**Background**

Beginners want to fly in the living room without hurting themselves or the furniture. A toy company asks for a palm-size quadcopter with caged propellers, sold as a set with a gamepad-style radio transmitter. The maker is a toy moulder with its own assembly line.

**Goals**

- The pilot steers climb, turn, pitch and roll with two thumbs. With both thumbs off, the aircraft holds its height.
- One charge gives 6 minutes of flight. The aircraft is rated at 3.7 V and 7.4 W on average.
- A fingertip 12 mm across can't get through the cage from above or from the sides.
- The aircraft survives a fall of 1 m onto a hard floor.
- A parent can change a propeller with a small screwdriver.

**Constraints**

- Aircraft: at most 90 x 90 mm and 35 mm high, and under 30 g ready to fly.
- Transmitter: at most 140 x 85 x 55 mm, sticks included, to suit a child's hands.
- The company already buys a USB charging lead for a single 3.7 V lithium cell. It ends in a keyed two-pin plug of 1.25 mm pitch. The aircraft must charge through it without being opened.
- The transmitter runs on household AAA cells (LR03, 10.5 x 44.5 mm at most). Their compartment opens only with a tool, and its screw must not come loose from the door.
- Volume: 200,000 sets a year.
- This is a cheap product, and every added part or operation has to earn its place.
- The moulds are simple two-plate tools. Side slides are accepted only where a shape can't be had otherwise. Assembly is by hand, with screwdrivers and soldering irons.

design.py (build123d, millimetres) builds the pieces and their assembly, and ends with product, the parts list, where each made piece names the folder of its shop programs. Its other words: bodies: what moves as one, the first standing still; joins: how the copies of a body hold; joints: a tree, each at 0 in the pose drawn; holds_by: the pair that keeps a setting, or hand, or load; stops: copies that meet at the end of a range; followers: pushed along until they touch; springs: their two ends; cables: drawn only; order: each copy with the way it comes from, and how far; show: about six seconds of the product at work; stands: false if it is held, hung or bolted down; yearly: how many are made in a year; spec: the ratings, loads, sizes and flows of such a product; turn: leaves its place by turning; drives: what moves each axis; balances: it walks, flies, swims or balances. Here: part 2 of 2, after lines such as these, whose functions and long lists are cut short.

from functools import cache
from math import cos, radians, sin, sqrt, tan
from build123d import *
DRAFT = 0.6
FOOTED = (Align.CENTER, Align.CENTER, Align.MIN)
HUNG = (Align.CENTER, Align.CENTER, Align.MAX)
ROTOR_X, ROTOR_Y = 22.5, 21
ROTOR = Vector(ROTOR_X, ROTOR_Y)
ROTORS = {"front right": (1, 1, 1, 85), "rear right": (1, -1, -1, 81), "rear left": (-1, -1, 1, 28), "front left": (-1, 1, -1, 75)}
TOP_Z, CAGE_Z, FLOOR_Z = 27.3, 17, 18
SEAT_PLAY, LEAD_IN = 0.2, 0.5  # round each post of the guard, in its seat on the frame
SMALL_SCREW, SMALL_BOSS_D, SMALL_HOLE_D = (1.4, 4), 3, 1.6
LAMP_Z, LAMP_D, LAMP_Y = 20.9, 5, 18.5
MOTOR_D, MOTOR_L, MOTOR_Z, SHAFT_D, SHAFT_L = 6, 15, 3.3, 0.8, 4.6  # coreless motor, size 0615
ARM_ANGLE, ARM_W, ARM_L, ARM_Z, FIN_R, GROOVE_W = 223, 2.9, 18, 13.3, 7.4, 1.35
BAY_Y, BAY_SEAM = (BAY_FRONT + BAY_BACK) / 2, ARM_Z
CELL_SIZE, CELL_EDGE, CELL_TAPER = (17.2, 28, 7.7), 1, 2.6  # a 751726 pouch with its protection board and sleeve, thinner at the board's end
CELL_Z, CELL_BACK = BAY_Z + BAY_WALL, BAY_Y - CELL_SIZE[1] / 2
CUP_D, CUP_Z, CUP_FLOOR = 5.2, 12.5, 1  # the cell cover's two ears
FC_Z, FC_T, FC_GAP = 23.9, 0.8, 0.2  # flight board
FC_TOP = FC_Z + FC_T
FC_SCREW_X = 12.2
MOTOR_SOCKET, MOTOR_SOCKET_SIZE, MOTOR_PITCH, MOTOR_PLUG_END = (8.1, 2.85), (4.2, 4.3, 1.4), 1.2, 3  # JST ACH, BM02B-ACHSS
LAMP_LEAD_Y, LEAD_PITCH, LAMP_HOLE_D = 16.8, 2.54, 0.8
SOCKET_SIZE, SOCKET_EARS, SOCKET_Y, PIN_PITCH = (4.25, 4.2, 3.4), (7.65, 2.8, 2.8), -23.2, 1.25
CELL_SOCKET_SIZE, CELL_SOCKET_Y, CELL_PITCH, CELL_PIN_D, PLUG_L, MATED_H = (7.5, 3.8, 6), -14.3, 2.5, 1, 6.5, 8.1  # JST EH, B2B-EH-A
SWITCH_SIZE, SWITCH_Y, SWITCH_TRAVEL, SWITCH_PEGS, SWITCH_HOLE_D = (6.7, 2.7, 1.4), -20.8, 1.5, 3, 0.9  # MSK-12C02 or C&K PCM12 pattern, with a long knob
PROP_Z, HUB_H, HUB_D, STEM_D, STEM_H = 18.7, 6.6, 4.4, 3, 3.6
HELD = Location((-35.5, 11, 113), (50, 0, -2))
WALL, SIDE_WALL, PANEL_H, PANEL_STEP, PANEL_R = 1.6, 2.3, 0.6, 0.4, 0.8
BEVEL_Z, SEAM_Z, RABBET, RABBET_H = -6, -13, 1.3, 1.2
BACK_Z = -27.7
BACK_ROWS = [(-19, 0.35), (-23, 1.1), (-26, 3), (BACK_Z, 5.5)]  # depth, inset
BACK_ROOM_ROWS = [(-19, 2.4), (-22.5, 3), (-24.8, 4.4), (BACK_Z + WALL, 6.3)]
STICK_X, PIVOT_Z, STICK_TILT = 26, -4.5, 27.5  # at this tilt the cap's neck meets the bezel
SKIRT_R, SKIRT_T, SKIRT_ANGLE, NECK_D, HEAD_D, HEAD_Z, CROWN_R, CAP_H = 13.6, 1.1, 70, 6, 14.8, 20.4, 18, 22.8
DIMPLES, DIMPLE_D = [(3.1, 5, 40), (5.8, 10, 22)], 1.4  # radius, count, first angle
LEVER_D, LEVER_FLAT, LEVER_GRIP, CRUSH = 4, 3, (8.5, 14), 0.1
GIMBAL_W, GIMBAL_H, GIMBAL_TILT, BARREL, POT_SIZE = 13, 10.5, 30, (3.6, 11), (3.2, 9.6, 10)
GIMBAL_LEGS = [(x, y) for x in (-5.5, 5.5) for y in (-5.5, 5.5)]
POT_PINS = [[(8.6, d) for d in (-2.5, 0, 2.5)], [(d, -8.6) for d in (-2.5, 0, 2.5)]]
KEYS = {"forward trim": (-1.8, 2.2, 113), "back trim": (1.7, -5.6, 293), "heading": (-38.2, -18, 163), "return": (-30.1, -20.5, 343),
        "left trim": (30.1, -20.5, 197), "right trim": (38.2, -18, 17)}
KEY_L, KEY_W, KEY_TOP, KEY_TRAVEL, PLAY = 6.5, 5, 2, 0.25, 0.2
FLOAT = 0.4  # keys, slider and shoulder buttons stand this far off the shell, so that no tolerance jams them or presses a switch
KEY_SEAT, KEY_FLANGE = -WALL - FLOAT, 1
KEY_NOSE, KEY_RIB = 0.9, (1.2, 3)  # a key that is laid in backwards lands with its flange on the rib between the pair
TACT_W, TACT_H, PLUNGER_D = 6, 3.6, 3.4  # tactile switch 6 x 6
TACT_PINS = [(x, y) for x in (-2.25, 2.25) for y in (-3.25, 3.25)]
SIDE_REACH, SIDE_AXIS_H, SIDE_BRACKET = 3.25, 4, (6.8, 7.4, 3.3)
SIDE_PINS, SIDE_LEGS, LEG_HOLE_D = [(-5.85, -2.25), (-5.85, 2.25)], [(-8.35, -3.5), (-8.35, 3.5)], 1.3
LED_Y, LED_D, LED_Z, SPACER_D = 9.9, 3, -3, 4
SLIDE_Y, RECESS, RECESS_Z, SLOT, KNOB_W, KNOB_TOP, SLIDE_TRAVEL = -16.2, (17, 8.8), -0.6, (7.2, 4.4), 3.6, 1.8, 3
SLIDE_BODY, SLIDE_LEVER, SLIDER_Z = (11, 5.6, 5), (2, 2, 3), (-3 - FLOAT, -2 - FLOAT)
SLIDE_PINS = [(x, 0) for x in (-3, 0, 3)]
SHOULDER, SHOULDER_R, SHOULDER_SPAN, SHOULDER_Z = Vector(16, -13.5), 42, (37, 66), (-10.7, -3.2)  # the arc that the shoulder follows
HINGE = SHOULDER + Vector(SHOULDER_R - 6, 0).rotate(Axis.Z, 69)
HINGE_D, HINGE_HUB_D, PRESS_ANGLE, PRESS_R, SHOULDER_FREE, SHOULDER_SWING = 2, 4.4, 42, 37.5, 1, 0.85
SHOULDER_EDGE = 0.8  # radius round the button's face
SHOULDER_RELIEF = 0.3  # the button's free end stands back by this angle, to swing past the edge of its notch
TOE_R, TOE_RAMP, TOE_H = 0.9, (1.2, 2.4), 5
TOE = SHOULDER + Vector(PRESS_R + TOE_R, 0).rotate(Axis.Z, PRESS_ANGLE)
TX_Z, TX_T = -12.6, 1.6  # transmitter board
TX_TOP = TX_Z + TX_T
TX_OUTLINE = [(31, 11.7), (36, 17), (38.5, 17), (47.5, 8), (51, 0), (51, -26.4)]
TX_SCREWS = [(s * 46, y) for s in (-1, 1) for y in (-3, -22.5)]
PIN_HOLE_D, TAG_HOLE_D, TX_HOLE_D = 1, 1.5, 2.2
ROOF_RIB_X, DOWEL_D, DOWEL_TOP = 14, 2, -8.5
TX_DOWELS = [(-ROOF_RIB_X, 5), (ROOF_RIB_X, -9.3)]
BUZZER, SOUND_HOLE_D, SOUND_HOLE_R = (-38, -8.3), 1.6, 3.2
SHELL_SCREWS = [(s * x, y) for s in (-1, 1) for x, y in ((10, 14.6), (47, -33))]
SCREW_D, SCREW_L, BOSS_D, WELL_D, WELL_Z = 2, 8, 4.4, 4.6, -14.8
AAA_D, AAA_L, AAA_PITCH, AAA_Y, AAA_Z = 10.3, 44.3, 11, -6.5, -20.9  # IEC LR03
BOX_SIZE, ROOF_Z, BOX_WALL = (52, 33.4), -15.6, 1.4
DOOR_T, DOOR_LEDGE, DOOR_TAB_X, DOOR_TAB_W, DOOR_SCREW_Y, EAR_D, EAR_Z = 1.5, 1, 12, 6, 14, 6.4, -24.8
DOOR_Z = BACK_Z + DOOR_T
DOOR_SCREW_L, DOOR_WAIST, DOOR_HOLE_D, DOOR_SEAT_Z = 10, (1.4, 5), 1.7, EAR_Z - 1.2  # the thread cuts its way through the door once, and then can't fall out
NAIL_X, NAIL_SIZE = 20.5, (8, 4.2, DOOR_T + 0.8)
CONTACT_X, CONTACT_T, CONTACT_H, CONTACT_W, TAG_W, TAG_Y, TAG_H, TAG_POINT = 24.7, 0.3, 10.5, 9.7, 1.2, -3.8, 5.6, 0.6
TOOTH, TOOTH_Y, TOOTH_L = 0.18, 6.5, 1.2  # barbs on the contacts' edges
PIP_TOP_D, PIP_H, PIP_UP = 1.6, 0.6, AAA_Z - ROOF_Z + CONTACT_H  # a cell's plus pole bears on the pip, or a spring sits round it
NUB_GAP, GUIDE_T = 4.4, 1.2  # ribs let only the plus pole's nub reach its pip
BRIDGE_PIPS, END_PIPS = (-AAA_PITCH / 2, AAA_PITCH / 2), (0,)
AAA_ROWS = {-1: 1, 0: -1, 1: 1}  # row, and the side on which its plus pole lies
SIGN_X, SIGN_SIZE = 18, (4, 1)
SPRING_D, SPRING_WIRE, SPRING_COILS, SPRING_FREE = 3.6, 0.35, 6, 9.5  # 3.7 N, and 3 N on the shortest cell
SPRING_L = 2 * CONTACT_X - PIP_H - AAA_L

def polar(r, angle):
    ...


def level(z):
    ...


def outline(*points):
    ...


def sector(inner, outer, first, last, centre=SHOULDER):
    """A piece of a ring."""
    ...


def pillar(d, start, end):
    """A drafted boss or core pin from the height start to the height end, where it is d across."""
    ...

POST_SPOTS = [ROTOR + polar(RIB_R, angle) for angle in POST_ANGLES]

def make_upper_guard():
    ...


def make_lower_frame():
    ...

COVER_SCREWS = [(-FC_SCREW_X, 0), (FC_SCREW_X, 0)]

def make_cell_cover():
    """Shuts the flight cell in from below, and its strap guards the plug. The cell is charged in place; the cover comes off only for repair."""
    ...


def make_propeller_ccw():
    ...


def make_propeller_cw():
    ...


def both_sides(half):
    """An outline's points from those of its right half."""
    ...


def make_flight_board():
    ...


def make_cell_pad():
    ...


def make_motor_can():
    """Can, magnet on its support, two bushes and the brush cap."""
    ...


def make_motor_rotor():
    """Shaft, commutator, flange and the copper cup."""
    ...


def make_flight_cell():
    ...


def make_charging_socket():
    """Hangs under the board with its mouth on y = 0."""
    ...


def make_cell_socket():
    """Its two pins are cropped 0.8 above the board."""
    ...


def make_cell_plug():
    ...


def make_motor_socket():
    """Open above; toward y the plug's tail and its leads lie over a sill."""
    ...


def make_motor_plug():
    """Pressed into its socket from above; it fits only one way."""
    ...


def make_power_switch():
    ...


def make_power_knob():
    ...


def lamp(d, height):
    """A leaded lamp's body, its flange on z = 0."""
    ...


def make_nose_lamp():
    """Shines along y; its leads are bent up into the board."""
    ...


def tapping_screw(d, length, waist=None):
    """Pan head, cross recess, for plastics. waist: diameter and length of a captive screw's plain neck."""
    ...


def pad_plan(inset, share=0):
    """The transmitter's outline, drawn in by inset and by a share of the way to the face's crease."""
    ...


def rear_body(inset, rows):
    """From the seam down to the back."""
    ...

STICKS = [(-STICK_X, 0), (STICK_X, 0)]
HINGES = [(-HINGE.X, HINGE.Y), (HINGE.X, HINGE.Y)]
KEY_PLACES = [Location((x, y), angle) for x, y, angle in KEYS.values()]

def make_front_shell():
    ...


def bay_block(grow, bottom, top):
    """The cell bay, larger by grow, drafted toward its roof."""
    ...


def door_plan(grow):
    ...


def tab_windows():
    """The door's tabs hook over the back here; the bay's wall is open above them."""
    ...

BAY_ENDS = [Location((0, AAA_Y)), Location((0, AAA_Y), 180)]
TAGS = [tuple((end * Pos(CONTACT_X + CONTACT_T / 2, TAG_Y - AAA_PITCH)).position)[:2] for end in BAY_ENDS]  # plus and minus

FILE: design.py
def contact_guides(side):
    """Ribs in front of the contacts' edges and beside each plus pole, webs that their barbs bite, and ribs behind their pips, at one end of the bay."""
    wall, edges, height = BOX_SIZE[0] / 2 + 0.5, [AAA_PITCH * k for k in (-1.5, -0.5, 1.5)], ROOF_Z - DOOR_Z - 0.3
    poles = [side * row * AAA_PITCH + s * (NUB_GAP / 2 + 1.1) for row, plus in AAA_ROWS.items() if plus == side for s in (-1, 1)]
    with BuildPart() as guides:
        with BuildSketch(level(ROOF_Z)):
            for spots, length in ((edges, 2.8), (poles, 2.2)):
                with Locations(*[(CONTACT_X - 0.03, y) for y in spots]):
                    Rectangle(GUIDE_T, length, align=(Align.MAX, Align.CENTER))
            with Locations(*[(wall, y) for y in edges]):
                Rectangle(wall - CONTACT_X + 0.5, 1.12, align=(Align.MAX, Align.CENTER))
            with Locations(*[(wall, row * AAA_PITCH) for row in AAA_ROWS]):
                Rectangle(wall - CONTACT_X - CONTACT_T - 0.03, 1.6, align=(Align.MAX, Align.CENTER))
        extrude(amount=-height, taper=DRAFT)
    return guides.part


def nail_notch(grow=0):
    """Here a fingernail gets under the door's edge."""
    width, length, depth = NAIL_SIZE
    with BuildPart() as notch:
        with BuildSketch(level(BACK_Z + depth + grow)):
            with Locations((NAIL_X, AAA_Y + BOX_SIZE[1] / 2 + length / 2 - 0.2)):
                RectangleRounded(width + 2 * grow, length + 2 * grow, 0.1 + grow)
        extrude(amount=-depth - grow / 4)
    return notch.part


@cache
def make_rear_shell():
    floor, roof = BACK_Z + 1, ROOF_Z + BOX_WALL
    with BuildPart() as lip:
        extrude(level(SEAM_Z) * pad_plan(RABBET + 0.1), RABBET_H - 0.1, dir=(0, 0, 1))
        for side in (Location(), Location((0, 0, 0), (0, 180, 0))):
            extrude(level(SEAM_Z) * side * sector(SHOULDER_R - 3, SHOULDER_R - 0.4, SHOULDER_SPAN[0] - 0.3, SHOULDER_SPAN[1] + 0.3), SHOULDER_Z[0] - PLAY - SEAM_Z, dir=(0, 0, 1))
        extrude(level(SEAM_Z) * pad_plan(SIDE_WALL), 3, dir=(0, 0, 1), mode=Mode.SUBTRACT)
    with BuildPart() as shell:
        add(rear_body(0.2, BACK_ROWS))
        add(rear_body(SIDE_WALL, BACK_ROOM_ROWS), mode=Mode.SUBTRACT)
        add(lip.part)
        # all that follows is inside or on the back
        add(bay_block(BOX_WALL, floor, roof))
        add(bay_block(DOOR_LEDGE + BOX_WALL, floor, DOOR_Z + 1.2))
        with Locations(*SHELL_SCREWS):
            add(pillar(WELL_D + 2.4, BACK_Z + 1.5, SEAM_Z))
        with Locations((0, DOOR_SCREW_Y)):
            add(pillar(EAR_D + 2.8, BACK_Z + 1.5, EAR_Z + 1.3))
            add(pillar(BOSS_D + 1, floor, DOOR_SEAT_Z + DOOR_SCREW_L + 1.8))
        add(nail_notch(WALL - 0.3))
        with Locations(*TX_SCREWS):
            add(pillar(BOSS_D, floor, TX_Z))
            add(pillar(0.8 * SCREW_D - 0.15, TX_Z, BACK_Z + 3), mode=Mode.SUBTRACT)
        with Locations(*HINGES):
            add(pillar(BOSS_D, BACK_Z + 1.5, SHOULDER_Z[0] - PLAY))
            add(pillar(HINGE_D - 0.05, SHOULDER_Z[0], BACK_Z + 5), mode=Mode.SUBTRACT)
            with Locations((0, 0, SHOULDER_Z[0] - PLAY)):
                Cone(HINGE_D / 2, HINGE_D / 2 + 0.1 + LEAD_IN, 0.6, align=HUNG, mode=Mode.SUBTRACT)
        # ribs on the bay's roof carry the middle of the board, and two pointed dowels lead it over the contacts' tags
        with Locations(*[(x, AAA_Y, roof) for x in (-ROOF_RIB_X, ROOF_RIB_X)]):
            Box(1.2, BOX_SIZE[1] - 2, TX_Z - roof, align=FOOTED)
        with Locations(*TX_DOWELS):
            add(pillar(DOWEL_D - 0.05, roof, DOWEL_TOP - 1))
            with Locations((0, 0, DOWEL_TOP)):
                Cone(DOWEL_D / 2 - 0.025, DOWEL_D / 2 - LEAD_IN, 1, align=HUNG)
        # the bay, its ribs, and the door's seat
        add(bay_block(0, BACK_Z, ROOF_Z), mode=Mode.SUBTRACT)
        extrude(level(BACK_Z) * door_plan(0), DOOR_T, mode=Mode.SUBTRACT)
        add(nail_notch(), mode=Mode.SUBTRACT)
        for end, side in zip(BAY_ENDS, (1, -1)):
            with Locations(end):
                add(contact_guides(side))
                with Locations((0, AAA_PITCH / 2, ROOF_Z)):
                    Box(30, 1.2, 3, align=HUNG)
                with Locations((CONTACT_X - 0.03, TAG_Y - AAA_PITCH, ROOF_Z)):
                    Box(1, TAG_W + 0.6, BOX_WALL, align=(Align.MIN, Align.CENTER, Align.MIN), mode=Mode.SUBTRACT)
        # a plus and a minus under the ends of each cell
        with BuildSketch(level(ROOF_Z)):
            for row, plus in AAA_ROWS.items():
                with Locations((0, AAA_Y + row * AAA_PITCH)):
                    with GridLocations(2 * SIGN_X, 0, 2, 1):
                        Rectangle(*SIGN_SIZE)
                    with Locations((plus * SIGN_X, 0)):
                        Rectangle(*SIGN_SIZE, rotation=90)
        extrude(amount=0.3, mode=Mode.SUBTRACT)
        add(tab_windows(), mode=Mode.SUBTRACT)
        with Locations((0, DOOR_SCREW_Y)):
            add(pillar(EAR_D + 2 * PLAY - 0.05, DOOR_Z, EAR_Z), mode=Mode.SUBTRACT)
            add(pillar(SCREW_D + 0.4, EAR_Z, DOOR_SEAT_Z + DOOR_WAIST[1]), mode=Mode.SUBTRACT)
            add(pillar(0.8 * SCREW_D - 0.06, EAR_Z, DOOR_SEAT_Z + DOOR_SCREW_L + 0.6), mode=Mode.SUBTRACT)
        with Locations(*SHELL_SCREWS):
            add(pillar(WELL_D, BACK_Z, WELL_Z), mode=Mode.SUBTRACT)
            with Locations((0, 0, SEAM_Z)):
                Hole(SCREW_D / 2 + 0.15, 3)
        # the buzzer sounds through the back
        with Locations((*BUZZER, BACK_Z + WALL)):
            Hole(SOUND_HOLE_D / 2, WALL)
            with PolarLocations(SOUND_HOLE_R, 6):
                Hole(SOUND_HOLE_D / 2, WALL)
    return shell.part


def make_cell_door():
    edge = AAA_Y - BOX_SIZE[1] / 2 - DOOR_LEDGE
    with BuildPart() as door:
        extrude(level(BACK_Z) * door_plan(-PLAY), DOOR_T)
        with Locations(*[(s * DOOR_TAB_X, edge + 0.2, DOOR_Z) for s in (-1, 1)]):
            Box(DOOR_TAB_W, 2.6, 1.1, align=FOOTED)
        with Locations((0, DOOR_SCREW_Y)):
            add(pillar(EAR_D - 0.1, DOOR_Z, EAR_Z))
            with Locations(level(BACK_Z).reverse()):
                CounterBoreHole(DOOR_HOLE_D / 2, 2.1, DOOR_SEAT_Z - BACK_Z)
    return door.part


def make_stick_cap():
    """About the stick's pivot."""
    inner, neck, head = SKIRT_R - SKIRT_T, NECK_D / 2, HEAD_D / 2
    rim, blend, tube = polar(SKIRT_R, 90 - SKIRT_ANGLE), polar(SKIRT_R, 70), neck + 0.5
    with BuildPart() as socket:
        with BuildSketch(level(LEVER_GRIP[0])):
            Circle(LEVER_D / 2 + 0.05)
            Rectangle(LEVER_D + 1, LEVER_FLAT + 0.1, mode=Mode.INTERSECT)
            # a crush rib on each flat
            with GridLocations(0, LEVER_FLAT + 2 * (0.2 - CRUSH), 1, 2):
                Circle(0.2, mode=Mode.SUBTRACT)
        extrude(amount=LEVER_GRIP[1] - LEVER_GRIP[0])
        with Locations((0, 0, LEVER_GRIP[0])):
            Cone(LEVER_D / 2 + 0.2, LEVER_FLAT / 2 - 0.2, 0.6, align=FOOTED)
        add(pillar(2.3, LEVER_GRIP[1], HEAD_Z))
    with BuildPart() as cap:
        with BuildSketch(Plane.XZ):
            with BuildLine():
                under = (tube + 0.1, sqrt(inner**2 - (tube + 0.1) ** 2))
                hem = (sqrt(inner**2 - rim.Y**2), rim.Y)
                Polyline((0, CAP_H), (0, LEVER_GRIP[0]), (tube, LEVER_GRIP[0]), under)
                RadiusArc(under, hem, inner)
                Line(hem, rim)
                RadiusArc(rim, blend, -SKIRT_R)
                Spline(blend, (neck, 16), (neck + 1.2, HEAD_Z - 1.4), tangents=[(-1, 0.36), (1, 0.25)], tangent_scalars=(1, 1))
                Polyline((neck + 1.2, HEAD_Z - 1.4), (head - 0.3, HEAD_Z - 0.6), (head, HEAD_Z))
                crown = CenterArc((0, CAP_H - CROWN_R), CROWN_R, 90, -22)
                TangentArc(crown @ 1, (head, HEAD_Z), tangent=crown % 1)
            make_face()
        revolve(axis=Axis.Z)
        add(socket.part, mode=Mode.SUBTRACT)
        for r, count, first in DIMPLES:
            floor = CAP_H - CROWN_R + sqrt(CROWN_R**2 - r**2) - 0.7
            with Locations((0, 0, floor)), PolarLocations(r, count, first):
                Cone(DIMPLE_D / 2 - 0.2, DIMPLE_D / 2 + 0.3, 2, align=FOOTED, mode=Mode.SUBTRACT)
    return cap.part


def make_key():
    """Its flange is trapped under the face, and the web across its hollow rests on the switch."""
    with BuildPart() as key:
        with BuildSketch(level(KEY_SEAT)):
            with Locations((KEY_L / 2 + KEY_NOSE, 0)):
                RectangleRounded(KEY_L + KEY_NOSE + 0.05, KEY_W + 1.6, 0.6, align=(Align.MAX, Align.CENTER))
        extrude(amount=-KEY_FLANGE)
        with BuildSketch(level(KEY_SEAT)):
            RectangleRounded(KEY_L, KEY_W, 0.5)
        extrude(amount=KEY_TOP - KEY_SEAT, taper=1)
        chamfer(key.edges().group_by(Axis.Z)[-1], 0.3)
        extrude(level(KEY_TOP) * outline((1.3, 0), (-1.1, 1.3), (-1.1, -1.3)), 0.2, dir=(0, 0, -1), mode=Mode.SUBTRACT)
        with BuildSketch(level(KEY_SEAT - KEY_FLANGE)):
            with GridLocations(2.8, 0, 2, 1):
                Rectangle(1.6, KEY_W - 2.1)
        extrude(amount=KEY_TOP - KEY_SEAT + KEY_FLANGE - 1.3, taper=1, mode=Mode.SUBTRACT)
    return key.part


def make_slider():
    seat, (under, over) = TX_TOP + SLIDE_BODY[2], SLIDER_Z
    with BuildPart() as slider:
        with Locations((0, 0, over)):
            Box(SLOT[0] + SLIDE_TRAVEL + 1.6, SLOT[1] + 2, over - under, align=HUNG)
        for z, width in ((over, KNOB_W), (KNOB_TOP, KNOB_W - 0.2)):
            with BuildSketch(level(z)):
                RectangleRounded(width, width, 0.5)
        loft(ruled=True)
        with Locations((0, 0, KNOB_TOP)), GridLocations(0.8, 0, 3, 1):
            Box(0.3, KNOB_W, 0.3, rotation=(0, 45, 0), mode=Mode.SUBTRACT)
        # it sits loosely on the switch's lever, and the shell keeps it there
        with Locations((0, 0, seat + PLAY)):
            Box(SLIDE_LEVER[0] + 3, SLIDE_LEVER[1] + 3, under - seat - PLAY, align=FOOTED)
            Box(SLIDE_LEVER[0] + 0.15, SLIDE_LEVER[1] + 0.15, SLIDE_LEVER[2] - PLAY, align=FOOTED, mode=Mode.SUBTRACT)
        chamfer(slider.faces().sort_by(Axis.Z)[0].inner_wires()[0].edges(), 0.7)
    return slider.part


def toe_ramp():
    """The bevel under the shoulder button's toe, wider than the switch's plunger."""
    (depth, height), low = TOE_RAMP, SHOULDER_Z[0]
    rows = ((low, PRESS_R - 1, PRESS_R + depth, 3.6), (low + height, PRESS_R - 0.5, PRESS_R, 3.2))
    with BuildPart() as ramp:
        loft([level(z) * sector(inner, outer, PRESS_ANGLE - half, PRESS_ANGLE + half) for z, inner, outer, half in rows], ruled=True)
    return ramp.part


@cache
def make_right_button():
    low, high = SHOULDER_Z
    first, last = SHOULDER_SPAN
    end = first + SHOULDER_RELIEF
    inside = SHOULDER_R - SIDE_WALL - 0.1 - FLOAT
    with BuildPart() as button:
        loft([level(low) * sector(SHOULDER_R - 1.2, SHOULDER_R + 1.2, end, last), level(high) * sector(SHOULDER_R - 1.1, SHOULDER_R + 1.1, end + 0.15, last - 0.15)], ruled=True)
        crest = button.faces().sort_by_distance(SHOULDER + polar(2 * SHOULDER_R, (first + last) / 2) + Vector(0, 0, (low + high) / 2))[0]
        fillet(crest.edges().sort_by(Axis.Z)[1:], SHOULDER_EDGE)
        for angle in (first + 3, first + 6, first + 9):
            with Locations(SHOULDER + polar(SHOULDER_R + 1, angle)):
                add(pillar(1.2, low, high - SHOULDER_EDGE))
        # web to the hinge
        with BuildSketch(level(low)):
            add(outline(*[SHOULDER + polar(SHOULDER_R - r, last + a) for r, a in ((0.5, -4), (0.5, -0.5), (4.8, -0.4), (4.9, 3), (7.1, 3), (7, -2), (5.5, -4.2))]))
        extrude(amount=high - low, dir=(0, 0, 1), taper=1)
        # the lug that stops against the wall, and the toe, whose ramp rides over the switch's plunger as the shells close
        with BuildSketch(level(low)):
            add(sector(inside - 1.2, inside, first - 4, PRESS_ANGLE + 1.5))
        extrude(amount=3, dir=(0, 0, 1))
        loft([level(z) * sector(inside - 1.1 + less, SHOULDER_R, first + 0.8 + 1.5 * less, PRESS_ANGLE + 1.5 - 1.5 * less) for z, less in ((low, 0), (low + TOE_H, 0.06))], ruled=True)
        with Locations((TOE.X, TOE.Y, low)):
            add(pillar(2 * TOE_R - 0.08, 0, TOE_H))
        add(toe_ramp(), mode=Mode.SUBTRACT)
        with Locations(HINGE):
            add(pillar(HINGE_HUB_D, low, high))
            add(pillar(HINGE_D + PLAY, high, low), mode=Mode.SUBTRACT)
            with Locations((0, 0, high)):
                Cone(HINGE_D / 2, HINGE_D / 2 + LEAD_IN, LEAD_IN, align=HUNG, mode=Mode.SUBTRACT)
    return button.part


def make_left_button():
    with BuildPart() as button:
        add(mirror(make_right_button(), Plane.YZ, mode=Mode.PRIVATE))
    return button.part


def contact_outline(pips, tag):
    """x runs across the cells, y from the door to the roof."""
    half = (CONTACT_W + pips[-1] - pips[0]) / 2
    side = [(half, 0), (half, TOOTH_Y), (half + TOOTH, TOOTH_Y), (half, TOOTH_Y + TOOTH_L), (half, CONTACT_H)]
    point = both_sides([(TAG_W / 2, 0), (TAG_W / 2, TAG_H - TAG_POINT), (TAG_W / 2 - 0.3, TAG_H)])
    points = both_sides(side)
    points[len(side):len(side)] = [(x - TAG_Y, y + CONTACT_H) for x, y in point] if tag else []
    return points


def contact(pips, tag):
    """A barbed plate with a pip for each cell; z points to the cell."""
    with BuildPart() as plate:
        extrude(outline(*contact_outline(pips, tag)), CONTACT_T, dir=(0, 0, -1))
        for z, mode in ((0, Mode.ADD), (-CONTACT_T, Mode.SUBTRACT)):
            with Locations(*[(x, PIP_UP, z) for x in pips]):
                Cone(PIP_TOP_D / 2 + PIP_H, PIP_TOP_D / 2, PIP_H, align=FOOTED, mode=mode)
    return plate.part


def make_bridge_contact():
    return contact(BRIDGE_PIPS, tag=False)


def make_end_contact():
    return contact(END_PIPS, tag=True)


def make_cell_spring():
    with BuildPart() as spring:
        with BuildSketch():
            Circle(SPRING_D / 2)
            Circle(SPRING_D / 2 - SPRING_WIRE, mode=Mode.SUBTRACT)
        extrude(amount=SPRING_L)
    return spring.part


def side_switch_place(side):
    """On the board, with the plunger's tip on its origin, pointing along its x."""
    tip = SHOULDER + polar(PRESS_R, PRESS_ANGLE)
    return Location((side * tip.X, tip.Y, TX_TOP), 90 + side * (PRESS_ANGLE - 90))


LED_PINS = [(-LEAD_PITCH / 2, 0), (LEAD_PITCH / 2, 0)]
# the parts that are soldered through the transmitter's board: place, pins, hole
THROUGH = [*((Location(at), GIMBAL_LEGS + sum(POT_PINS, []), PIN_HOLE_D) for at in STICKS), *((at, TACT_PINS, PIN_HOLE_D) for at in KEY_PLACES),
           *((side_switch_place(s), *holes) for s in (-1, 1) for holes in ((SIDE_PINS, PIN_HOLE_D), (SIDE_LEGS, LEG_HOLE_D))), (Location((0, SLIDE_Y)), SLIDE_PINS, PIN_HOLE_D),
           (Location((0, LED_Y)), LED_PINS, LAMP_HOLE_D), (Location(), TAGS, TAG_HOLE_D)]


def make_transmitter_board():
    with BuildPart() as board:
        with BuildSketch():
            add(outline(*both_sides(TX_OUTLINE)))
            with Locations(*TX_SCREWS, *TX_DOWELS):
                Circle(TX_HOLE_D / 2, mode=Mode.SUBTRACT)
            for place, spots, d in THROUGH:
                with Locations(*[tuple((place * Pos(*p)).position)[:2] for p in spots]):
                    Circle(d / 2, mode=Mode.SUBTRACT)
        extrude(amount=TX_T, dir=(0, 0, 1))
    return board.part


def pins(spots, d=0.8):
    """Solder pins from a part's seat through the board."""
    with BuildPart() as row:
        with Locations(*[(x, y, 0.5) for x, y in spots]):
            Cylinder(d / 2, TX_T + 1.1, align=HUNG)
    return row.part


def make_stick_module():
    """Gimbal frame and two potentiometers; it stands on z = 0."""
    pivot, top = PIVOT_Z - TX_TOP, GIMBAL_H - (PIVOT_Z - TX_TOP)
    gate = 2 * (top * tan(radians(GIMBAL_TILT)) + LEVER_D / 2 / cos(radians(GIMBAL_TILT)))
    with BuildPart() as module:
        Box(GIMBAL_W, GIMBAL_W, GIMBAL_H, align=FOOTED)
        for angle in (0, -90):
            with Locations(Location(polar(GIMBAL_W / 2, angle), angle)):
                Box(*POT_SIZE, align=(Align.MIN, Align.CENTER, Align.MIN))
        with Locations((0, 0, pivot)):
            Cylinder(BARREL[0] + 0.04, BARREL[1] + 0.08, rotation=(0, 90, 0), mode=Mode.SUBTRACT)
        for z, width in ((pivot, LEVER_D + 0.5), (GIMBAL_H, gate)):
            with BuildSketch(level(z)):
                Rectangle(width, width)
        loft(ruled=True, mode=Mode.SUBTRACT)
        add(pins(GIMBAL_LEGS + sum(POT_PINS, [])))
    return module.part


def make_stick_gimbal():
    """Rocks about x in the frame; the lever rocks about y in its slot."""
    with BuildPart() as gimbal:
        Cylinder(*BARREL, rotation=(0, 90, 0))
        Box(BARREL[1] - 2.4, LEVER_D + 0.08, 3 * BARREL[0], mode=Mode.SUBTRACT)
        Cylinder(1.04, 3 * BARREL[0], rotation=(90, 0, 0), mode=Mode.SUBTRACT)
    return gimbal.part


def make_stick_lever():
    with BuildPart() as lever:
        with Locations((0, 0, -2)):
            Cylinder(LEVER_D / 2, LEVER_GRIP[1] + 2, align=FOOTED)
        Cylinder(1, 2 * BARREL[0] - 0.6, rotation=(90, 0, 0))
        with Locations((0, 0, LEVER_GRIP[0] - 0.5)), GridLocations(0, LEVER_FLAT + 1, 1, 2):
            Box(LEVER_D, 1, LEVER_GRIP[1], align=FOOTED, mode=Mode.SUBTRACT)
    return lever.part


def tact_case():
    with BuildPart() as case:
        Box(TACT_W, TACT_W, TACT_H, align=FOOTED)
        with BuildSketch(Plane.XZ):
            add(outline((0, 2 - KEY_TRAVEL), (2.25, 2 - KEY_TRAVEL), (2.25, 3), (PLUNGER_D / 2 + 0.05, 3), (PLUNGER_D / 2 + 0.05, TACT_H), (0, TACT_H)))
        revolve(axis=Axis.Z, mode=Mode.SUBTRACT)
    return case.part


def plunger(top):
    with BuildPart() as stem:
        with Locations((0, 0, 2)):
            Cylinder(2.2, 1, align=FOOTED)
            Cylinder(PLUNGER_D / 2, top - 2, align=FOOTED)
    return stem.part


def make_key_switch():
    with BuildPart() as switch:
        add(tact_case())
        add(pins(TACT_PINS))
    return switch.part


def make_key_plunger():
    return plunger(KEY_SEAT - KEY_FLANGE - TX_TOP)


LYING = Plane((-TACT_H - SIDE_REACH, 0, SIDE_AXIS_H), (0, 1, 0), (1, 0, 0))


def make_shoulder_switch():
    with BuildPart() as switch:
        with Locations(LYING):
            add(tact_case())
        # the bracket: a foot under the case, and a cheek on each side that runs back to its leg
        length, width, height = SIDE_BRACKET
        with Locations((-SIDE_REACH, 0)):
            Box(TACT_H, TACT_W, SIDE_AXIS_H - TACT_W / 2, align=(Align.MAX, Align.CENTER, Align.MIN))
            with GridLocations(0, (width + TACT_W) / 2, 1, 2):
                Box(length, (width - TACT_W) / 2, height, align=(Align.MAX, Align.CENTER, Align.MIN))
        add([pins(SIDE_PINS), pins(SIDE_LEGS, LEG_HOLE_D - 0.2)])
    return switch.part


def make_shoulder_plunger():
    with BuildPart() as stem:
        with Locations(LYING):
            add(plunger(TACT_H + SIDE_REACH))
    return stem.part


def make_slide_switch():
    with BuildPart() as switch:
        Box(*SLIDE_BODY, align=FOOTED)
        with Locations((0, 0, 2)):
            Box(5 + SLIDE_TRAVEL, 4, 2.4, align=FOOTED, mode=Mode.SUBTRACT)
            Box(SLIDE_LEVER[0] + SLIDE_TRAVEL + 0.2, SLIDE_LEVER[1] + 0.2, 4, align=FOOTED, mode=Mode.SUBTRACT)
        add(pins(SLIDE_PINS))
    return switch.part


def make_slide_lever():
    with BuildPart() as lever:
        with Locations((0, 0, 2.03)):
            Box(5, 3.94, 2.34, align=FOOTED)
            Box(*SLIDE_LEVER[:2], SLIDE_BODY[2] + SLIDE_LEVER[2] - 2.03, align=FOOTED)
    return lever.part


def make_power_lamp():
    with BuildPart() as led:
        add(lamp(LED_D, 5.2))
        with Locations(*LED_PINS):
            Box(0.5, 0.5, LED_Z - TX_Z + 0.6, align=HUNG)
    return led.part


def make_lamp_spacer():
    with BuildPart() as spacer:
        with BuildSketch():
            Circle(SPACER_D / 2)
            with Locations(*LED_PINS):
                Circle(LAMP_HOLE_D / 2, mode=Mode.SUBTRACT)
        extrude(amount=LED_Z - TX_TOP)
    return spacer.part


def make_aaa_cell():
    with BuildPart() as cell:
        Cylinder(AAA_D / 2, AAA_L - 1.2, align=FOOTED)
        chamfer(cell.edges().filter_by(GeomType.CIRCLE), 0.4)
        Cylinder(1.85, AAA_L, align=FOOTED)
    return cell.part


def held(x, y, z, rotation=(0, 0, 0)):
    return HELD * Location((x, y, z), rotation)


def contact_place(end, y):
    return HELD * BAY_ENDS[end] * Plane((CONTACT_X, y, ROOF_Z - CONTACT_H), (0, -1, 0), (-1, 0, 0)).location


MOTOR_PLACES = [(side * ROTOR_X, end * ROTOR_Y) for side, end, _, _ in ROTORS.values()]
MOTOR_SOCKETS = [Location((side * MOTOR_SOCKET[0], end * MOTOR_SOCKET[1], FC_TOP), 90 - 90 * end) for side, end, _, _ in ROTORS.values()]
FLIPPED = (180, 0, 0)

if __name__ == "__main__":
    ccw, cw, can, rotor = make_propeller_ccw(), make_propeller_cw(), make_motor_can(), make_motor_rotor()
    tiny, screw = tapping_screw(*SMALL_SCREW), tapping_screw(SCREW_D, SCREW_L)
    cap, module, gimbal, lever, key, aaa = make_stick_cap(), make_stick_module(), make_stick_gimbal(), make_stick_lever(), make_key(), make_aaa_cell()
    key_switch, key_plunger, side_switch, side_plunger = make_key_switch(), make_key_plunger(), make_shoulder_switch(), make_shoulder_plunger()
    bridge, terminal, spring, motor_socket, motor_plug = make_bridge_contact(), make_end_contact(), make_cell_spring(), make_motor_socket(), make_motor_plug()
    assembly = Compound(children=[
        Location() * make_lower_frame(),  # Lower frame-1
        Location() * make_upper_guard(),  # Upper guard-1
        *[Location((s * at.X, e * at.Y, CAGE_Z), FLIPPED) * tiny for s, e, _, _ in ROTORS.values() for at in POST_SPOTS],  # Guard screw
        *[Location((x, y, MOTOR_Z)) * can for x, y in MOTOR_PLACES],  # Motor
        *[Location((x, y, MOTOR_Z)) * rotor for x, y in MOTOR_PLACES],  # Motor rotor
        *[Location((s * ROTOR_X, e * ROTOR_Y, PROP_Z), a) * ccw for s, e, way, a in ROTORS.values() if way > 0],  # Propeller CCW
        *[Location((s * ROTOR_X, e * ROTOR_Y, PROP_Z), a) * cw for s, e, way, a in ROTORS.values() if way < 0],  # Propeller CW
        Location((0, 0, FC_Z)) * make_flight_board(),  # Flight board-1
        *[Location((s * FC_SCREW_X, 0, FC_TOP)) * tiny for s in (-1, 1)],  # Flight board screw
        *[at * motor_socket for at in MOTOR_SOCKETS],  # Motor socket
        *[at * motor_plug for at in MOTOR_SOCKETS],  # Motor plug
        Location((0, SOCKET_Y, FC_Z)) * make_charging_socket(),  # Charging socket-1
        Location((0, SWITCH_Y, FC_TOP)) * make_power_switch(),  # Power switch-1
        Location((SWITCH_TRAVEL / 2, SWITCH_Y, FC_TOP)) * make_power_knob(),  # Power knob-1
        Location((0, LAMP_Y, LAMP_Z)) * make_nose_lamp(),  # Nose lamp-1
        Location((0, CELL_SOCKET_Y, FC_Z)) * make_cell_socket(),  # Cell socket-1
        Location((0, CELL_SOCKET_Y, FC_Z)) * make_cell_plug(),  # Cell plug-1
        Location((0, BAY_Y, CELL_Z)) * make_flight_cell(),  # Flight cell-1
        Location((0, BAY_Y, CELL_Z + CELL_SIZE[2])) * make_cell_pad(),  # Cell pad-1
        Location() * make_cell_cover(),  # Cell cover-1
        *[Location((x, y, CUP_Z - CUP_FLOOR), FLIPPED) * tiny for x, y in COVER_SCREWS],  # Cover screw
        HELD * make_rear_shell(),  # Rear shell-1
        HELD * make_front_shell(),  # Front shell-1
        HELD * make_cell_door(),  # Cell door-1
        held(0, 0, TX_Z) * make_transmitter_board(),  # Transmitter board-1
        *[held(*at, TX_TOP) * module for at in STICKS],  # Stick module
        *[held(*at, PIVOT_Z) * gimbal for at in STICKS],  # Stick gimbal
        *[held(*at, PIVOT_Z) * lever for at in STICKS],  # Stick lever
        *[held(*at, PIVOT_Z) * cap for at in STICKS],  # Stick cap
        *[HELD * at * key for at in KEY_PLACES],  # Key

        *[held(0, 0, TX_TOP) * at * key_switch for at in KEY_PLACES],  # Key switch
        *[held(0, 0, TX_TOP) * at * key_plunger for at in KEY_PLACES],  # Key plunger
        HELD * make_left_button(),  # Left button-1
        HELD * make_right_button(),  # Right button-1
        *[HELD * side_switch_place(s) * side_switch for s in (-1, 1)],  # Shoulder switch
        *[HELD * side_switch_place(s) * side_plunger for s in (-1, 1)],  # Shoulder plunger
        held(0, SLIDE_Y, TX_TOP) * make_slide_switch(),  # Slide switch-1
        held(-SLIDE_TRAVEL / 2, SLIDE_Y, TX_TOP) * make_slide_lever(),  # Slide lever-1
        held(-SLIDE_TRAVEL / 2, SLIDE_Y, 0) * make_slider(),  # Slider-1
        held(0, LED_Y, LED_Z) * make_power_lamp(),  # Power lamp-1
        held(0, LED_Y, TX_TOP) * make_lamp_spacer(),  # Lamp spacer-1
        *[contact_place(end, AAA_PITCH / 2) * bridge for end in (0, 1)],  # Bridge contact
        *[contact_place(end, -AAA_PITCH) * terminal for end in (0, 1)],  # End contact
        *[held(-plus * CONTACT_X, AAA_Y + row * AAA_PITCH, AAA_Z, (0, 90 * plus, 0)) * spring for row, plus in AAA_ROWS.items()],  # Cell spring
        *[held(plus * (SPRING_L - CONTACT_X), AAA_Y + row * AAA_PITCH, AAA_Z, (0, 90 * plus, 0)) * aaa for row, plus in AAA_ROWS.items()],  # AAA cell
        *[held(*at, TX_TOP) * screw for at in TX_SCREWS],  # Transmitter screw
        *[held(*at, WELL_Z, FLIPPED) * screw for at in SHELL_SCREWS],  # Transmitter screw
        held(0, DOOR_SCREW_Y, DOOR_SEAT_Z, FLIPPED) * tapping_screw(SCREW_D, DOOR_SCREW_L, DOOR_WAIST),  # Door screw-1
    ])


def spot(x, y, z):
    """A point of the transmitter."""
    return list(held(x, y, z).position)


def way(x, y, z):
    """A direction on the transmitter."""
    return list(held(x, y, z).position - HELD.position)


def copies(name, count):
    return [f"{name}-{n}" for n in range(1, count + 1)]


def put(names, direction, travel):
    return {"put": names, "from": direction, "travel": travel}


def lead(d, colour, points):
    """A wire on the first body, through these points."""
    spots = [Vector(*p) for p in points]
    ways = [(spots[min(k + 1, len(spots) - 1)] - spots[max(k - 1, 0)]).normalized() for k in range(len(spots))]
    return {"d": d, "finish": f"{colour} plastic", "through": [["frame", list(p), list(w)] for p, w in zip(spots, ways)]}


WIRE_D, CELL_WIRE_D = 0.5, 1.1  # AWG 32 for the motors, AWG 24 for the cell
# radius along the arm, height: from the brush cap through the groove into the body
MOTOR_ROUTE = [(0.8, MOTOR_Z), (2.6, 2.6), (4.6, 4.8), (4.8, 13), (7, 15.8), (13, 16.2), (16.2, 18.3), (18.2, 18.7)]


def motor_lead(side, end, pole):
    """The points of a motor's plus lead (0) or minus lead (1): up through the notch in the board's edge, and over into its plug."""
    outer = side * end * (1, -1)[pole]
    along = [ROTOR + polar(r, ARM_ANGLE) + polar(0.28 * outer, ARM_ANGLE + 90) + Vector(0, 0, z) for r, z in MOTOR_ROUTE]
    x, y, z, bend = MOTOR_SOCKET[0] + outer * MOTOR_PITCH / 2, MOTOR_SOCKET[1] + MOTOR_PLUG_END, FC_TOP + 0.8, 3 * WIRE_D
    arch = [(x, y + bend, FLOOR_Z + 2.6), *((x, y + p.X, z - bend + p.Y) for p in (polar(bend, angle) for angle in (0, 45, 90)))]
    return [(side * x, end * y, z) for x, y, z in (*along, *arch)]


def cell_lead(side, drop, rise):
    """From the plug down by drop, round two quarter turns, and at the angle rise over the cover's rim into the cell."""
    bend, plug = 3 * CELL_WIRE_D, Vector(side * CELL_PITCH / 2, CELL_SOCKET_Y, FC_Z - MATED_H)
    slope, turn = Vector(0, cos(radians(rise)), sin(radians(rise))), [polar(bend, angle) for angle in (0, 30, 60, 90)]
    down = [plug + Vector(p.X - bend, 0, -drop - p.Y) for p in turn]
    back = [down[-1] + Vector(-p.Y, 0) + slope * (bend - p.X) for p in turn[1:]]
    return [tuple(p) for p in (*([plug] if drop else []), *down, *back, back[-1] + slope * ((CELL_BACK - back[-1].Y) / slope.Y))]


UP, DOWN, FACE, BACK = [0, 0, 1], [0, 0, -1], way(0, 0, 1), way(0, 0, -1)
PROPELLERS = ["Propeller CCW-1", "Propeller CW-1", "Propeller CCW-2", "Propeller CW-2"]
SCREWS, CONTACTS = copies("Transmitter screw", 8), [*copies("Bridge contact", 2), *copies("End contact", 2)]
SPRUNG = {"Cell spring-1": "Bridge contact-2", "Cell spring-2": "Bridge contact-1", "Cell spring-3": "End contact-2"}
SIDES = {"left": -1, "right": 1}
MOTOR = "coreless brushed motor 0615, 3.7 V 0.75 A, 1.3 ohm, 52000 rpm without load, 0.8 shaft"  # two of the four are brushed to turn clockwise and two anticlockwise
STICK = "two-axis stick module 16 x 16, two 10k potentiometers, spring centred"
TACT = "tactile switch 6 x 6 x 8, 1.6 N, 12 V 50 mA"
SIDE_TACT = "right-angle tactile switch 6 x 6, PTS645VL58 pattern, 1.6 N, 12 V 50 mA"
SLIDE = "slide switch SPDT, 3 mm travel, 30 V 0.5 A"
POWER = "slide switch MSK-12C02, 12 V 50 mA"
FLIGHT_PARTS = ["Charging socket-1", "Power switch-1", "Nose lamp-1", "Cell socket-1", *copies("Motor socket", 4)]
PAD_PARTS = [*copies("Stick module", 2), *copies("Key switch", 6), *copies("Shoulder switch", 2), "Slide switch-1", "Power lamp-1", *copies("End contact", 2)]

product = {
    "name": "Caged mini quadcopter with transmitter",
    "yearly": 200000,
    "pieces": {
        "Lower frame": {"folder": "lower_frame", "material": "PP", "finish": "#16191c plastic"},
        "Upper guard": {"folder": "upper_guard", "material": "PP", "finish": "#16191c plastic"},
        "Cell cover": {"folder": "cell_cover", "material": "PP", "finish": "#16191c plastic"},
        "Propeller CCW": {"folder": "propeller_ccw", "material": "PA6", "finish": "#f5313a plastic"},
        "Propeller CW": {"folder": "propeller_cw", "material": "PA6", "finish": "#f5313a plastic"},
        "Flight board": {"folder": "flight_board", "material": "FR4", "finish": "green plastic"},
        "Cell pad": {"folder": "cell_pad", "material": "foam", "finish": "black foam"},
        "Motor": {"bought": MOTOR, "material": "steel", "finish": "nickel", "grams": 1.4},
        "Motor rotor": {"bought": MOTOR, "material": "steel", "finish": "copper", "grams": 0.3},
        "Motor plug": {"bought": "motor plug JST ACHR-02V-S, 2 pins, 1.2 pitch, keyed, 2 A, crimped to the motor's leads", "material": "PA6", "finish": "white plastic", "grams": 0.02},
        "Motor socket": {"bought": "motor socket JST BM02B-ACHSS, 2 pins, 1.2 pitch, keyed, 2 A", "material": "PA6", "finish": "white plastic", "grams": 0.02},
        # the thermistor trips the cell's own protection circuit, and has no lead
        "Flight cell": {"bought": "lithium polymer cell 751726, 3.7 V 240 mAh 20C, with protection circuit and thermistor, 28 x 17.2 x 7.7 at most over its shrink sleeve",
                        "finish": "black plastic", "grams": 6.2},
        "Cell plug": {"bought": "cell plug JST EHR-2, 2 pins, 2.5 pitch, keyed, 3 A", "material": "PA6", "finish": "white plastic", "grams": 0.12},
        "Cell socket": {"bought": "upright through-hole socket JST B2B-EH-A, 2 pins, 2.5 pitch, keyed, 3 A", "material": "PA6", "finish": "white plastic", "grams": 0.15},
        "Charging socket": {"bought": "right-angle charging socket Molex 53261-0271, 2 pins, 1.25 pitch, keyed, 1 A", "material": "PA6", "finish": "#efece2 plastic", "grams": 0.08},
        "Power switch": {"bought": POWER, "material": "steel", "finish": "nickel", "grams": 0.06},
        "Power knob": {"bought": POWER, "material": "PA6", "finish": "#d9cdb4 plastic", "grams": 0.01},
        "Nose lamp": {"bought": "white LED, 5 mm, 3 V 20 mA, leads bent", "material": "epoxy", "finish": "clear", "grams": 0.25},
        **{name: {"bought": "TAPPING 1.4x4"} for name in ("Flight board screw", "Guard screw", "Cover screw")},
        "Front shell": {"folder": "front_shell", "material": "ABS", "finish": "#e9e9e9 plastic"},
        "Rear shell": {"folder": "rear_shell", "material": "ABS", "finish": "#e9e9e9 plastic"},
        "Cell door": {"folder": "cell_door", "material": "ABS", "finish": "#e9e9e9 plastic"},
        "Stick cap": {"folder": "stick_cap", "material": "ABS", "finish": "black plastic"},
        "Key": {"folder": "key", "material": "ABS", "finish": "black plastic"},
        "Slider": {"folder": "slider", "material": "ABS", "finish": "black plastic"},
        "Left button": {"folder": "left_button", "material": "ABS", "finish": "black plastic"},
        "Right button": {"folder": "right_button", "material": "ABS", "finish": "black plastic"},
        "Transmitter board": {"folder": "transmitter_board", "material": "FR4", "finish": "green plastic"},
        "Bridge contact": {"folder": "bridge_contact", "material": "steel DC01", "finish": "nickel"},
        "End contact": {"folder": "end_contact", "material": "steel DC01", "finish": "nickel"},
        "Cell spring": {"folder": "cell_spring", "material": "spring steel", "finish": "nickel"},
        "Stick module": {"bought": STICK, "material": "steel", "finish": "zinc steel", "grams": 4},
        "Stick gimbal": {"bought": STICK, "material": "acetal (POM)", "finish": "white plastic", "grams": 0.3},
        "Stick lever": {"bought": STICK, "material": "acetal (POM)", "finish": "white plastic", "grams": 0.3},
        "Key switch": {"bought": TACT, "material": "PA6", "finish": "black plastic", "grams": 0.25},
        "Key plunger": {"bought": TACT, "material": "PA6", "finish": "dark grey plastic", "grams": 0.07},
        "Shoulder switch": {"bought": SIDE_TACT, "material": "PA6", "finish": "black plastic", "grams": 0.35},
        "Shoulder plunger": {"bought": SIDE_TACT, "material": "PA6", "finish": "dark grey plastic", "grams": 0.04},
        "Slide switch": {"bought": SLIDE, "material": "steel", "finish": "nickel", "grams": 0.7},
        "Slide lever": {"bought": SLIDE, "material": "acetal (POM)", "finish": "black plastic", "grams": 0.1},
        "Power lamp": {"bought": "red LED, 3 mm, clear, 2 V 20 mA, long leads", "material": "epoxy", "finish": "clear", "grams": 0.15},
        "Lamp spacer": {"bought": "LED spacer 4 x 8, two holes", "material": "PA6", "finish": "black plastic", "grams": 0.1},
        "AAA cell": {"bought": "CELL AAA", "grams": 11.5},
        "Transmitter screw": {"bought": "TAPPING 2x8"},
        "Door screw": {"bought": "captive pan-head tapping screw 2 x 10, waisted to 1.4 under the head", "material": "steel", "finish": "zinc steel", "grams": 0.27,
                       "threads": [{"male": True, "d": SCREW_D, "pitch": -0.9, "from": [0, 0, -DOOR_WAIST[1]], "to": [0, 0, -DOOR_SCREW_L]}]},
    },
    "bodies": {
        "frame": ["Lower frame-1"],
        **{f"{name} rotor": [f"Motor rotor-{n}", PROPELLERS[n - 1]] for n, name in enumerate(ROTORS, 1)},
        "power knob": ["Power knob-1"],
        **{f"{name} gimbal": [f"Stick gimbal-{n}"] for n, name in enumerate(SIDES, 1)},
        **{f"{name} stick": [f"Stick lever-{n}", f"Stick cap-{n}"] for n, name in enumerate(SIDES, 1)},
        **{f"{name} key": [f"Key-{n}"] for n, name in enumerate(KEYS, 1)},
        **{f"{name} plunger": [f"Key plunger-{n}"] for n, name in enumerate(KEYS, 1)},
        **{f"{name} shoulder": [f"{name.title()} button-1"] for name in SIDES},
        **{f"{name} shoulder plunger": [f"Shoulder plunger-{n}"] for n, name in enumerate(SIDES, 1)},
        "slider": ["Slider-1", "Slide lever-1"],
    },
    "joins": [
        ["Upper guard-1", "Lower frame-1", "snap"],
        # a claw also holds each motor down, and the grid, 1 mm over each hub, keeps the propellers on
        *[[motor, "Lower frame-1", "press"] for motor in copies("Motor", 4)],
        *[[propeller, f"Motor rotor-{n}", "press"] for n, propeller in enumerate(PROPELLERS, 1)],
        *[[part, "Flight board-1", "solder"] for part in FLIGHT_PARTS],
        ["Cell plug-1", "Cell socket-1", "press"],  # plugged in: its spring contacts hold it, and fingernails pull it out
        *[[f"Motor plug-{n}", f"Motor socket-{n}", "press"] for n in range(1, 5)],  # the deck, 0.3 above, keeps them in
        ["Cell pad-1", "Flight cell-1", "glue"],  # self-adhesive
        *[[spring, plate, "solder"] for spring, plate in SPRUNG.items()],
        *[[strip, "Rear shell-1", "press"] for strip in CONTACTS],  # their barbs bite the bay's webs
        *[[part, "Transmitter board-1", "solder"] for part in PAD_PARTS],
        *[[f"Stick cap-{n}", f"Stick lever-{n}", "press"] for n in (1, 2)],
    ],
    "joints": [
        # each rotor is driven only one way, about its axis as given
        *[{"name": f"{name} rotor", "type": "hinge", "on": "frame", "moves": f"{name} rotor", "at": [side * ROTOR_X, end * ROTOR_Y, PROP_Z], "axis": [0, 0, turn]}
          for name, (side, end, turn, _) in ROTORS.items()],
        {"name": "aircraft power", "type": "slide", "on": "frame", "moves": "power knob", "at": [0, SWITCH_Y, FC_TOP + SWITCH_SIZE[2] / 2], "axis": [-1, 0, 0],
         "range": [0, SWITCH_TRAVEL], "holds_by": ["Power knob-1", "Power switch-1"]},
        # the modules' own springs bring the sticks back to the middle and hold them there; they keep no other setting
        *[{"name": name, "type": "hinge", "on": "frame", "moves": f"{hand} gimbal", "at": spot(SIDES[hand] * STICK_X, 0, PIVOT_Z), "axis": way(-1, 0, 0),
           "range": [-STICK_TILT, STICK_TILT], "holds_by": [f"Stick gimbal-{n}", f"Stick module-{n}"]} for n, hand, name in ((1, "left", "climb"), (2, "right", "pitch"))],
        *[{"name": name, "type": "hinge", "on": f"{hand} gimbal", "moves": f"{hand} stick", "at": spot(SIDES[hand] * STICK_X, 0, PIVOT_Z), "axis": way(0, 1, 0),
           "range": [-STICK_TILT, STICK_TILT], "holds_by": [f"Stick lever-{n}", f"Stick gimbal-{n}"]} for n, hand, name in ((1, "left", "yaw"), (2, "right", "roll"))],
        # keys and shoulder buttons rest on their plungers, which end the stroke; outward they float until they meet the shell
        *[{"name": f"{name} key", "type": "slide", "on": "frame", "moves": f"{name} key", "at": spot(x, y, 0), "axis": BACK, "range": [-FLOAT, KEY_TRAVEL], "holds_by": "hand"}
          for name, (x, y, _) in KEYS.items()],
        *[{"name": f"{name} plunger", "type": "slide", "on": "frame", "moves": f"{name} plunger", "at": spot(x, y, TX_TOP + 3), "axis": BACK, "range": [0, KEY_TRAVEL]}
          for name, (x, y, _) in KEYS.items()],
        *[{"name": f"{name} shoulder", "type": "hinge", "on": "frame", "moves": f"{name} shoulder", "at": spot(side * HINGE.X, HINGE.Y, sum(SHOULDER_Z) / 2),
           "axis": way(0, 0, -side), "range": [-SHOULDER_FREE, SHOULDER_SWING], "holds_by": "hand"} for name, side in SIDES.items()],
        *[{"name": f"{name} shoulder plunger", "type": "slide", "on": "frame", "moves": f"{name} shoulder plunger", "at": spot(*(side_switch_place(side) * Pos(-SIDE_REACH - 1, 0, SIDE_AXIS_H)).position),
           "axis": way(*polar(-1, 90 + side * (PRESS_ANGLE - 90))), "range": [0, KEY_TRAVEL]} for name, side in SIDES.items()],
        {"name": "transmitter power", "type": "slide", "on": "frame", "moves": "slider", "at": spot(0, SLIDE_Y, TX_TOP + 3), "axis": way(1, 0, 0),
         "range": [0, SLIDE_TRAVEL], "holds_by": ["Slide lever-1", "Slide switch-1"]},
    ],
    "stops": [{"joint": name, "at": at, "between": [f"Stick cap-{n}", "Front shell-1"]}
              for n, names in ((1, ("climb", "yaw")), (2, ("pitch", "roll"))) for name in names for at in (-STICK_TILT, STICK_TILT)],
    # each switch's dome pushes its plunger out against the key
    "followers": [
        *[{"joint": f"{name} plunger", "between": [f"Key plunger-{n}", f"Key-{n}"], "toward": -1} for n, name in enumerate(KEYS, 1)],
        *[{"joint": f"{name} shoulder plunger", "between": [f"Shoulder plunger-{n}", f"{name.title()} button-1"], "toward": -1} for n, name in enumerate(SIDES, 1)],
    ],
    "springs": [{"copy": f"Cell spring-{n}", **{key: ["frame", spot(plus * (x - CONTACT_X), AAA_Y + row * AAA_PITCH, AAA_Z)] for key, x in (("from", 0), ("to", SPRING_L))}}
                for n, (row, plus) in enumerate(AAA_ROWS.items(), 1)],
    # Direct drive: 0.66 mN m to the ampere, 0.06 A idle, 1.3 ohm in the winding, 0.13 in switch and shunt, 0.2 in the cell and its plug. The cage costs a tenth of the thrust, the rings under the rotors not counted.
    #   Hover at 25 g: 28,500 rpm, 0.28 mN m, 0.49 A and 2.7 V a motor.
    #   Full throttle: 33,000 rpm, 0.64 A a motor and 33 gf in all at 3.7 V; on a full cell, one motor at a time reaches 36,000 rpm, 0.75 A and 0.45 mN m.
    "drives": [{"joint": f"{name} rotor", "by": [f"Motor-{n}", f"Motor rotor-{n}"], "rated": 0.0003, "peak": 0.00045, "speed": 52000 * 6, "brake": False} for n, name in enumerate(ROTORS, 1)],
    "balances": True,
    "stands": False,
    # Aircraft rails: VBAT, 3.7 V from the flight cell (4.8 A) through its plug (3 A): 1.5 A in hover, 2.6 A at most.
    #   Each motor runs from VBAT through its pair of leads, its plug (2 A), its own low-side MOSFET (5.7 A) and a shunt of 0.1 ohm; there is no brake or encoder.
    #   The controller reads each shunt in every pulse and holds that motor to 0.75 A, at the start too; a rotor that stays blocked for 0.3 s stops all four.
    #   It also holds the four together to 2.56 A, and eases a long climb until each motor averages 0.51 A.
    #   The nose lamp takes 7 mA from VBAT through a resistor and a pin of the controller. The charging socket lies across VBAT; the charger is in the USB lead.
    #   +3V0, 30 mA from a regulator: controller, gyro and barometer (I2C), radio (SPI). The power switch carries no load: it only wakes this regulator.
    #   With the switch off, resistors pull the gates low; with the signal lost, the controller does.
    # Transmitter rails: 4.5 V from three AAA cells through the end contacts' tags, which are soldered into the board, a diode, a 0.5 A resetting fuse and the slide switch.
    #   +3V0 from a 250 mA regulator: 30 mA for controller, radio, sticks, keys and lamp, and 100 mA more while the buzzer sounds.
    "cables": [
        *[lead(WIRE_D, colour, motor_lead(side, end, pole)) for side, end, turn, _ in ROTORS.values()
          for pole, colour in enumerate(("red", "blue") if turn > 0 else ("white", "black"))],
        *[lead(CELL_WIRE_D, colour, cell_lead(*route)) for colour, *route in (("red", -1, 0, 28), ("black", 1, 1.4, 42))],
    ],
    "order": [
        {"put": ["Lower frame-1"]},
        *[put([f"Motor-{n}", f"Motor rotor-{n}"], UP, 25) for n in range(1, 5)],
        {"group": "flight electronics", "steps": [
            {"put": ["Flight board-1"]},
            put(["Power switch-1", "Power knob-1"], UP, 5),
            put(copies("Motor socket", 4), UP, 5),
            put(["Charging socket-1", "Cell socket-1", "Nose lamp-1"], DOWN, 10)]},
        put(["@flight electronics"], UP, 15),
        put(copies("Flight board screw", 2), UP, 10),
        put(copies("Motor plug", 4), UP, 5),  # the leads are laid into the board's notches from the side
        put(PROPELLERS, UP, 10),
        put(["Upper guard-1"], UP, 15),
        put(copies("Guard screw", 8), DOWN, 10),
        # the aircraft lies on its back for these
        put(["Cell plug-1"], DOWN, 20),
        {"group": "padded cell", "steps": [{"put": ["Flight cell-1"]}, put(["Cell pad-1"], UP, 5)]},
        put(["@padded cell"], DOWN, 20),
        put(["Cell cover-1"], DOWN, 20),
        put(copies("Cover screw", 2), DOWN, 10),
        {"group": "transmitter", "steps": [
            # the front shell lies face down, and all the loose parts are laid into it; the slider and its switch are set to off
            {"put": ["Front shell-1"]},
            put([*copies("Key", 6), "Slider-1", "Left button-1", "Right button-1"], BACK, 20),
            # nothing is loose in the rear half, which is built face up and then turned over
            {"group": "rear half", "steps": [
                {"put": ["Rear shell-1"]},
                put(["End contact-1"], BACK, 20),
                *[step for (spring, plate), plus in zip(SPRUNG.items(), AAA_ROWS.values()) for step in (
                    {"group": f"sprung {plate}", "steps": [{"put": [plate]}, put([spring], way(plus, 0, 0), 10)]}, put([f"@sprung {plate}"], BACK, 20))],
                {"group": "transmitter electronics", "steps": [
                    {"put": ["Transmitter board-1"]},
                    *[put([f"{fixed}-{n}", f"{moving}-{n}"], FACE, 10) for fixed, moving, count in
                      (("Key switch", "Key plunger", 6), ("Shoulder switch", "Shoulder plunger", 2), ("Slide switch", "Slide lever", 1)) for n in range(1, count + 1)],
                    *[put([f"Stick module-{n}", f"Stick gimbal-{n}", f"Stick lever-{n}"], FACE, 10) for n in (1, 2)],
                    put(["Lamp spacer-1"], FACE, 10),
                    put(["Power lamp-1"], FACE, 15)]},
                put(["@transmitter electronics"], FACE, 20),
                put(SCREWS[:4], FACE, 20),  # the two tags are then soldered from above
                put(copies("Stick cap", 2), FACE, 20)]},
            put(["@rear half"], BACK, 35),
            put(SCREWS[4:], BACK, 25),
            put(copies("AAA cell", 3), BACK, 20),
            {"put": ["Cell door-1"], "turn": {"at": spot(0, AAA_Y - BOX_SIZE[1] / 2 - DOOR_LEDGE, DOOR_Z), "axis": way(-1, 0, 0), "angle": 10}, "path": [way(0, 1.8, -0.3), way(0, 0, -15)]},
            put(["Door screw-1"], BACK, 15)]},  # it cuts its thread through the door and on into the shell
        put(["@transmitter"], UP, 40),
    ],
    "show": [
        {"move": {"transmitter power": SLIDE_TRAVEL, "aircraft power": SWITCH_TRAVEL}, "seconds": 0.6},
        {"light": True, "seconds": 0.3},
        *[{"move": {**hands, **{f"{name} rotor": 360 * turns for name, turns in zip(ROTORS, count)}}, "seconds": 1, "steady": True} for hands, count in (
            ({"climb": STICK_TILT}, (1, 1, 1, 1)),
            ({"climb": 0, "pitch": STICK_TILT}, (2, 3, 3, 2)),
            ({"pitch": 0, "roll": STICK_TILT}, (3, 4, 5, 4)),
            ({"roll": 0, "yaw": -STICK_TILT}, (4, 6, 6, 6)),
            ({"yaw": 0, "return key": KEY_TRAVEL, "right shoulder": SHOULDER_SWING}, (5, 7, 7, 7)))],
    ],
    # Volts, watts and hours are the aircraft's.
    "spec": {"grams": 25 + 84 + 35, "volts": 3.7, "watts": 7.4, "run_hours": 0.1},
}
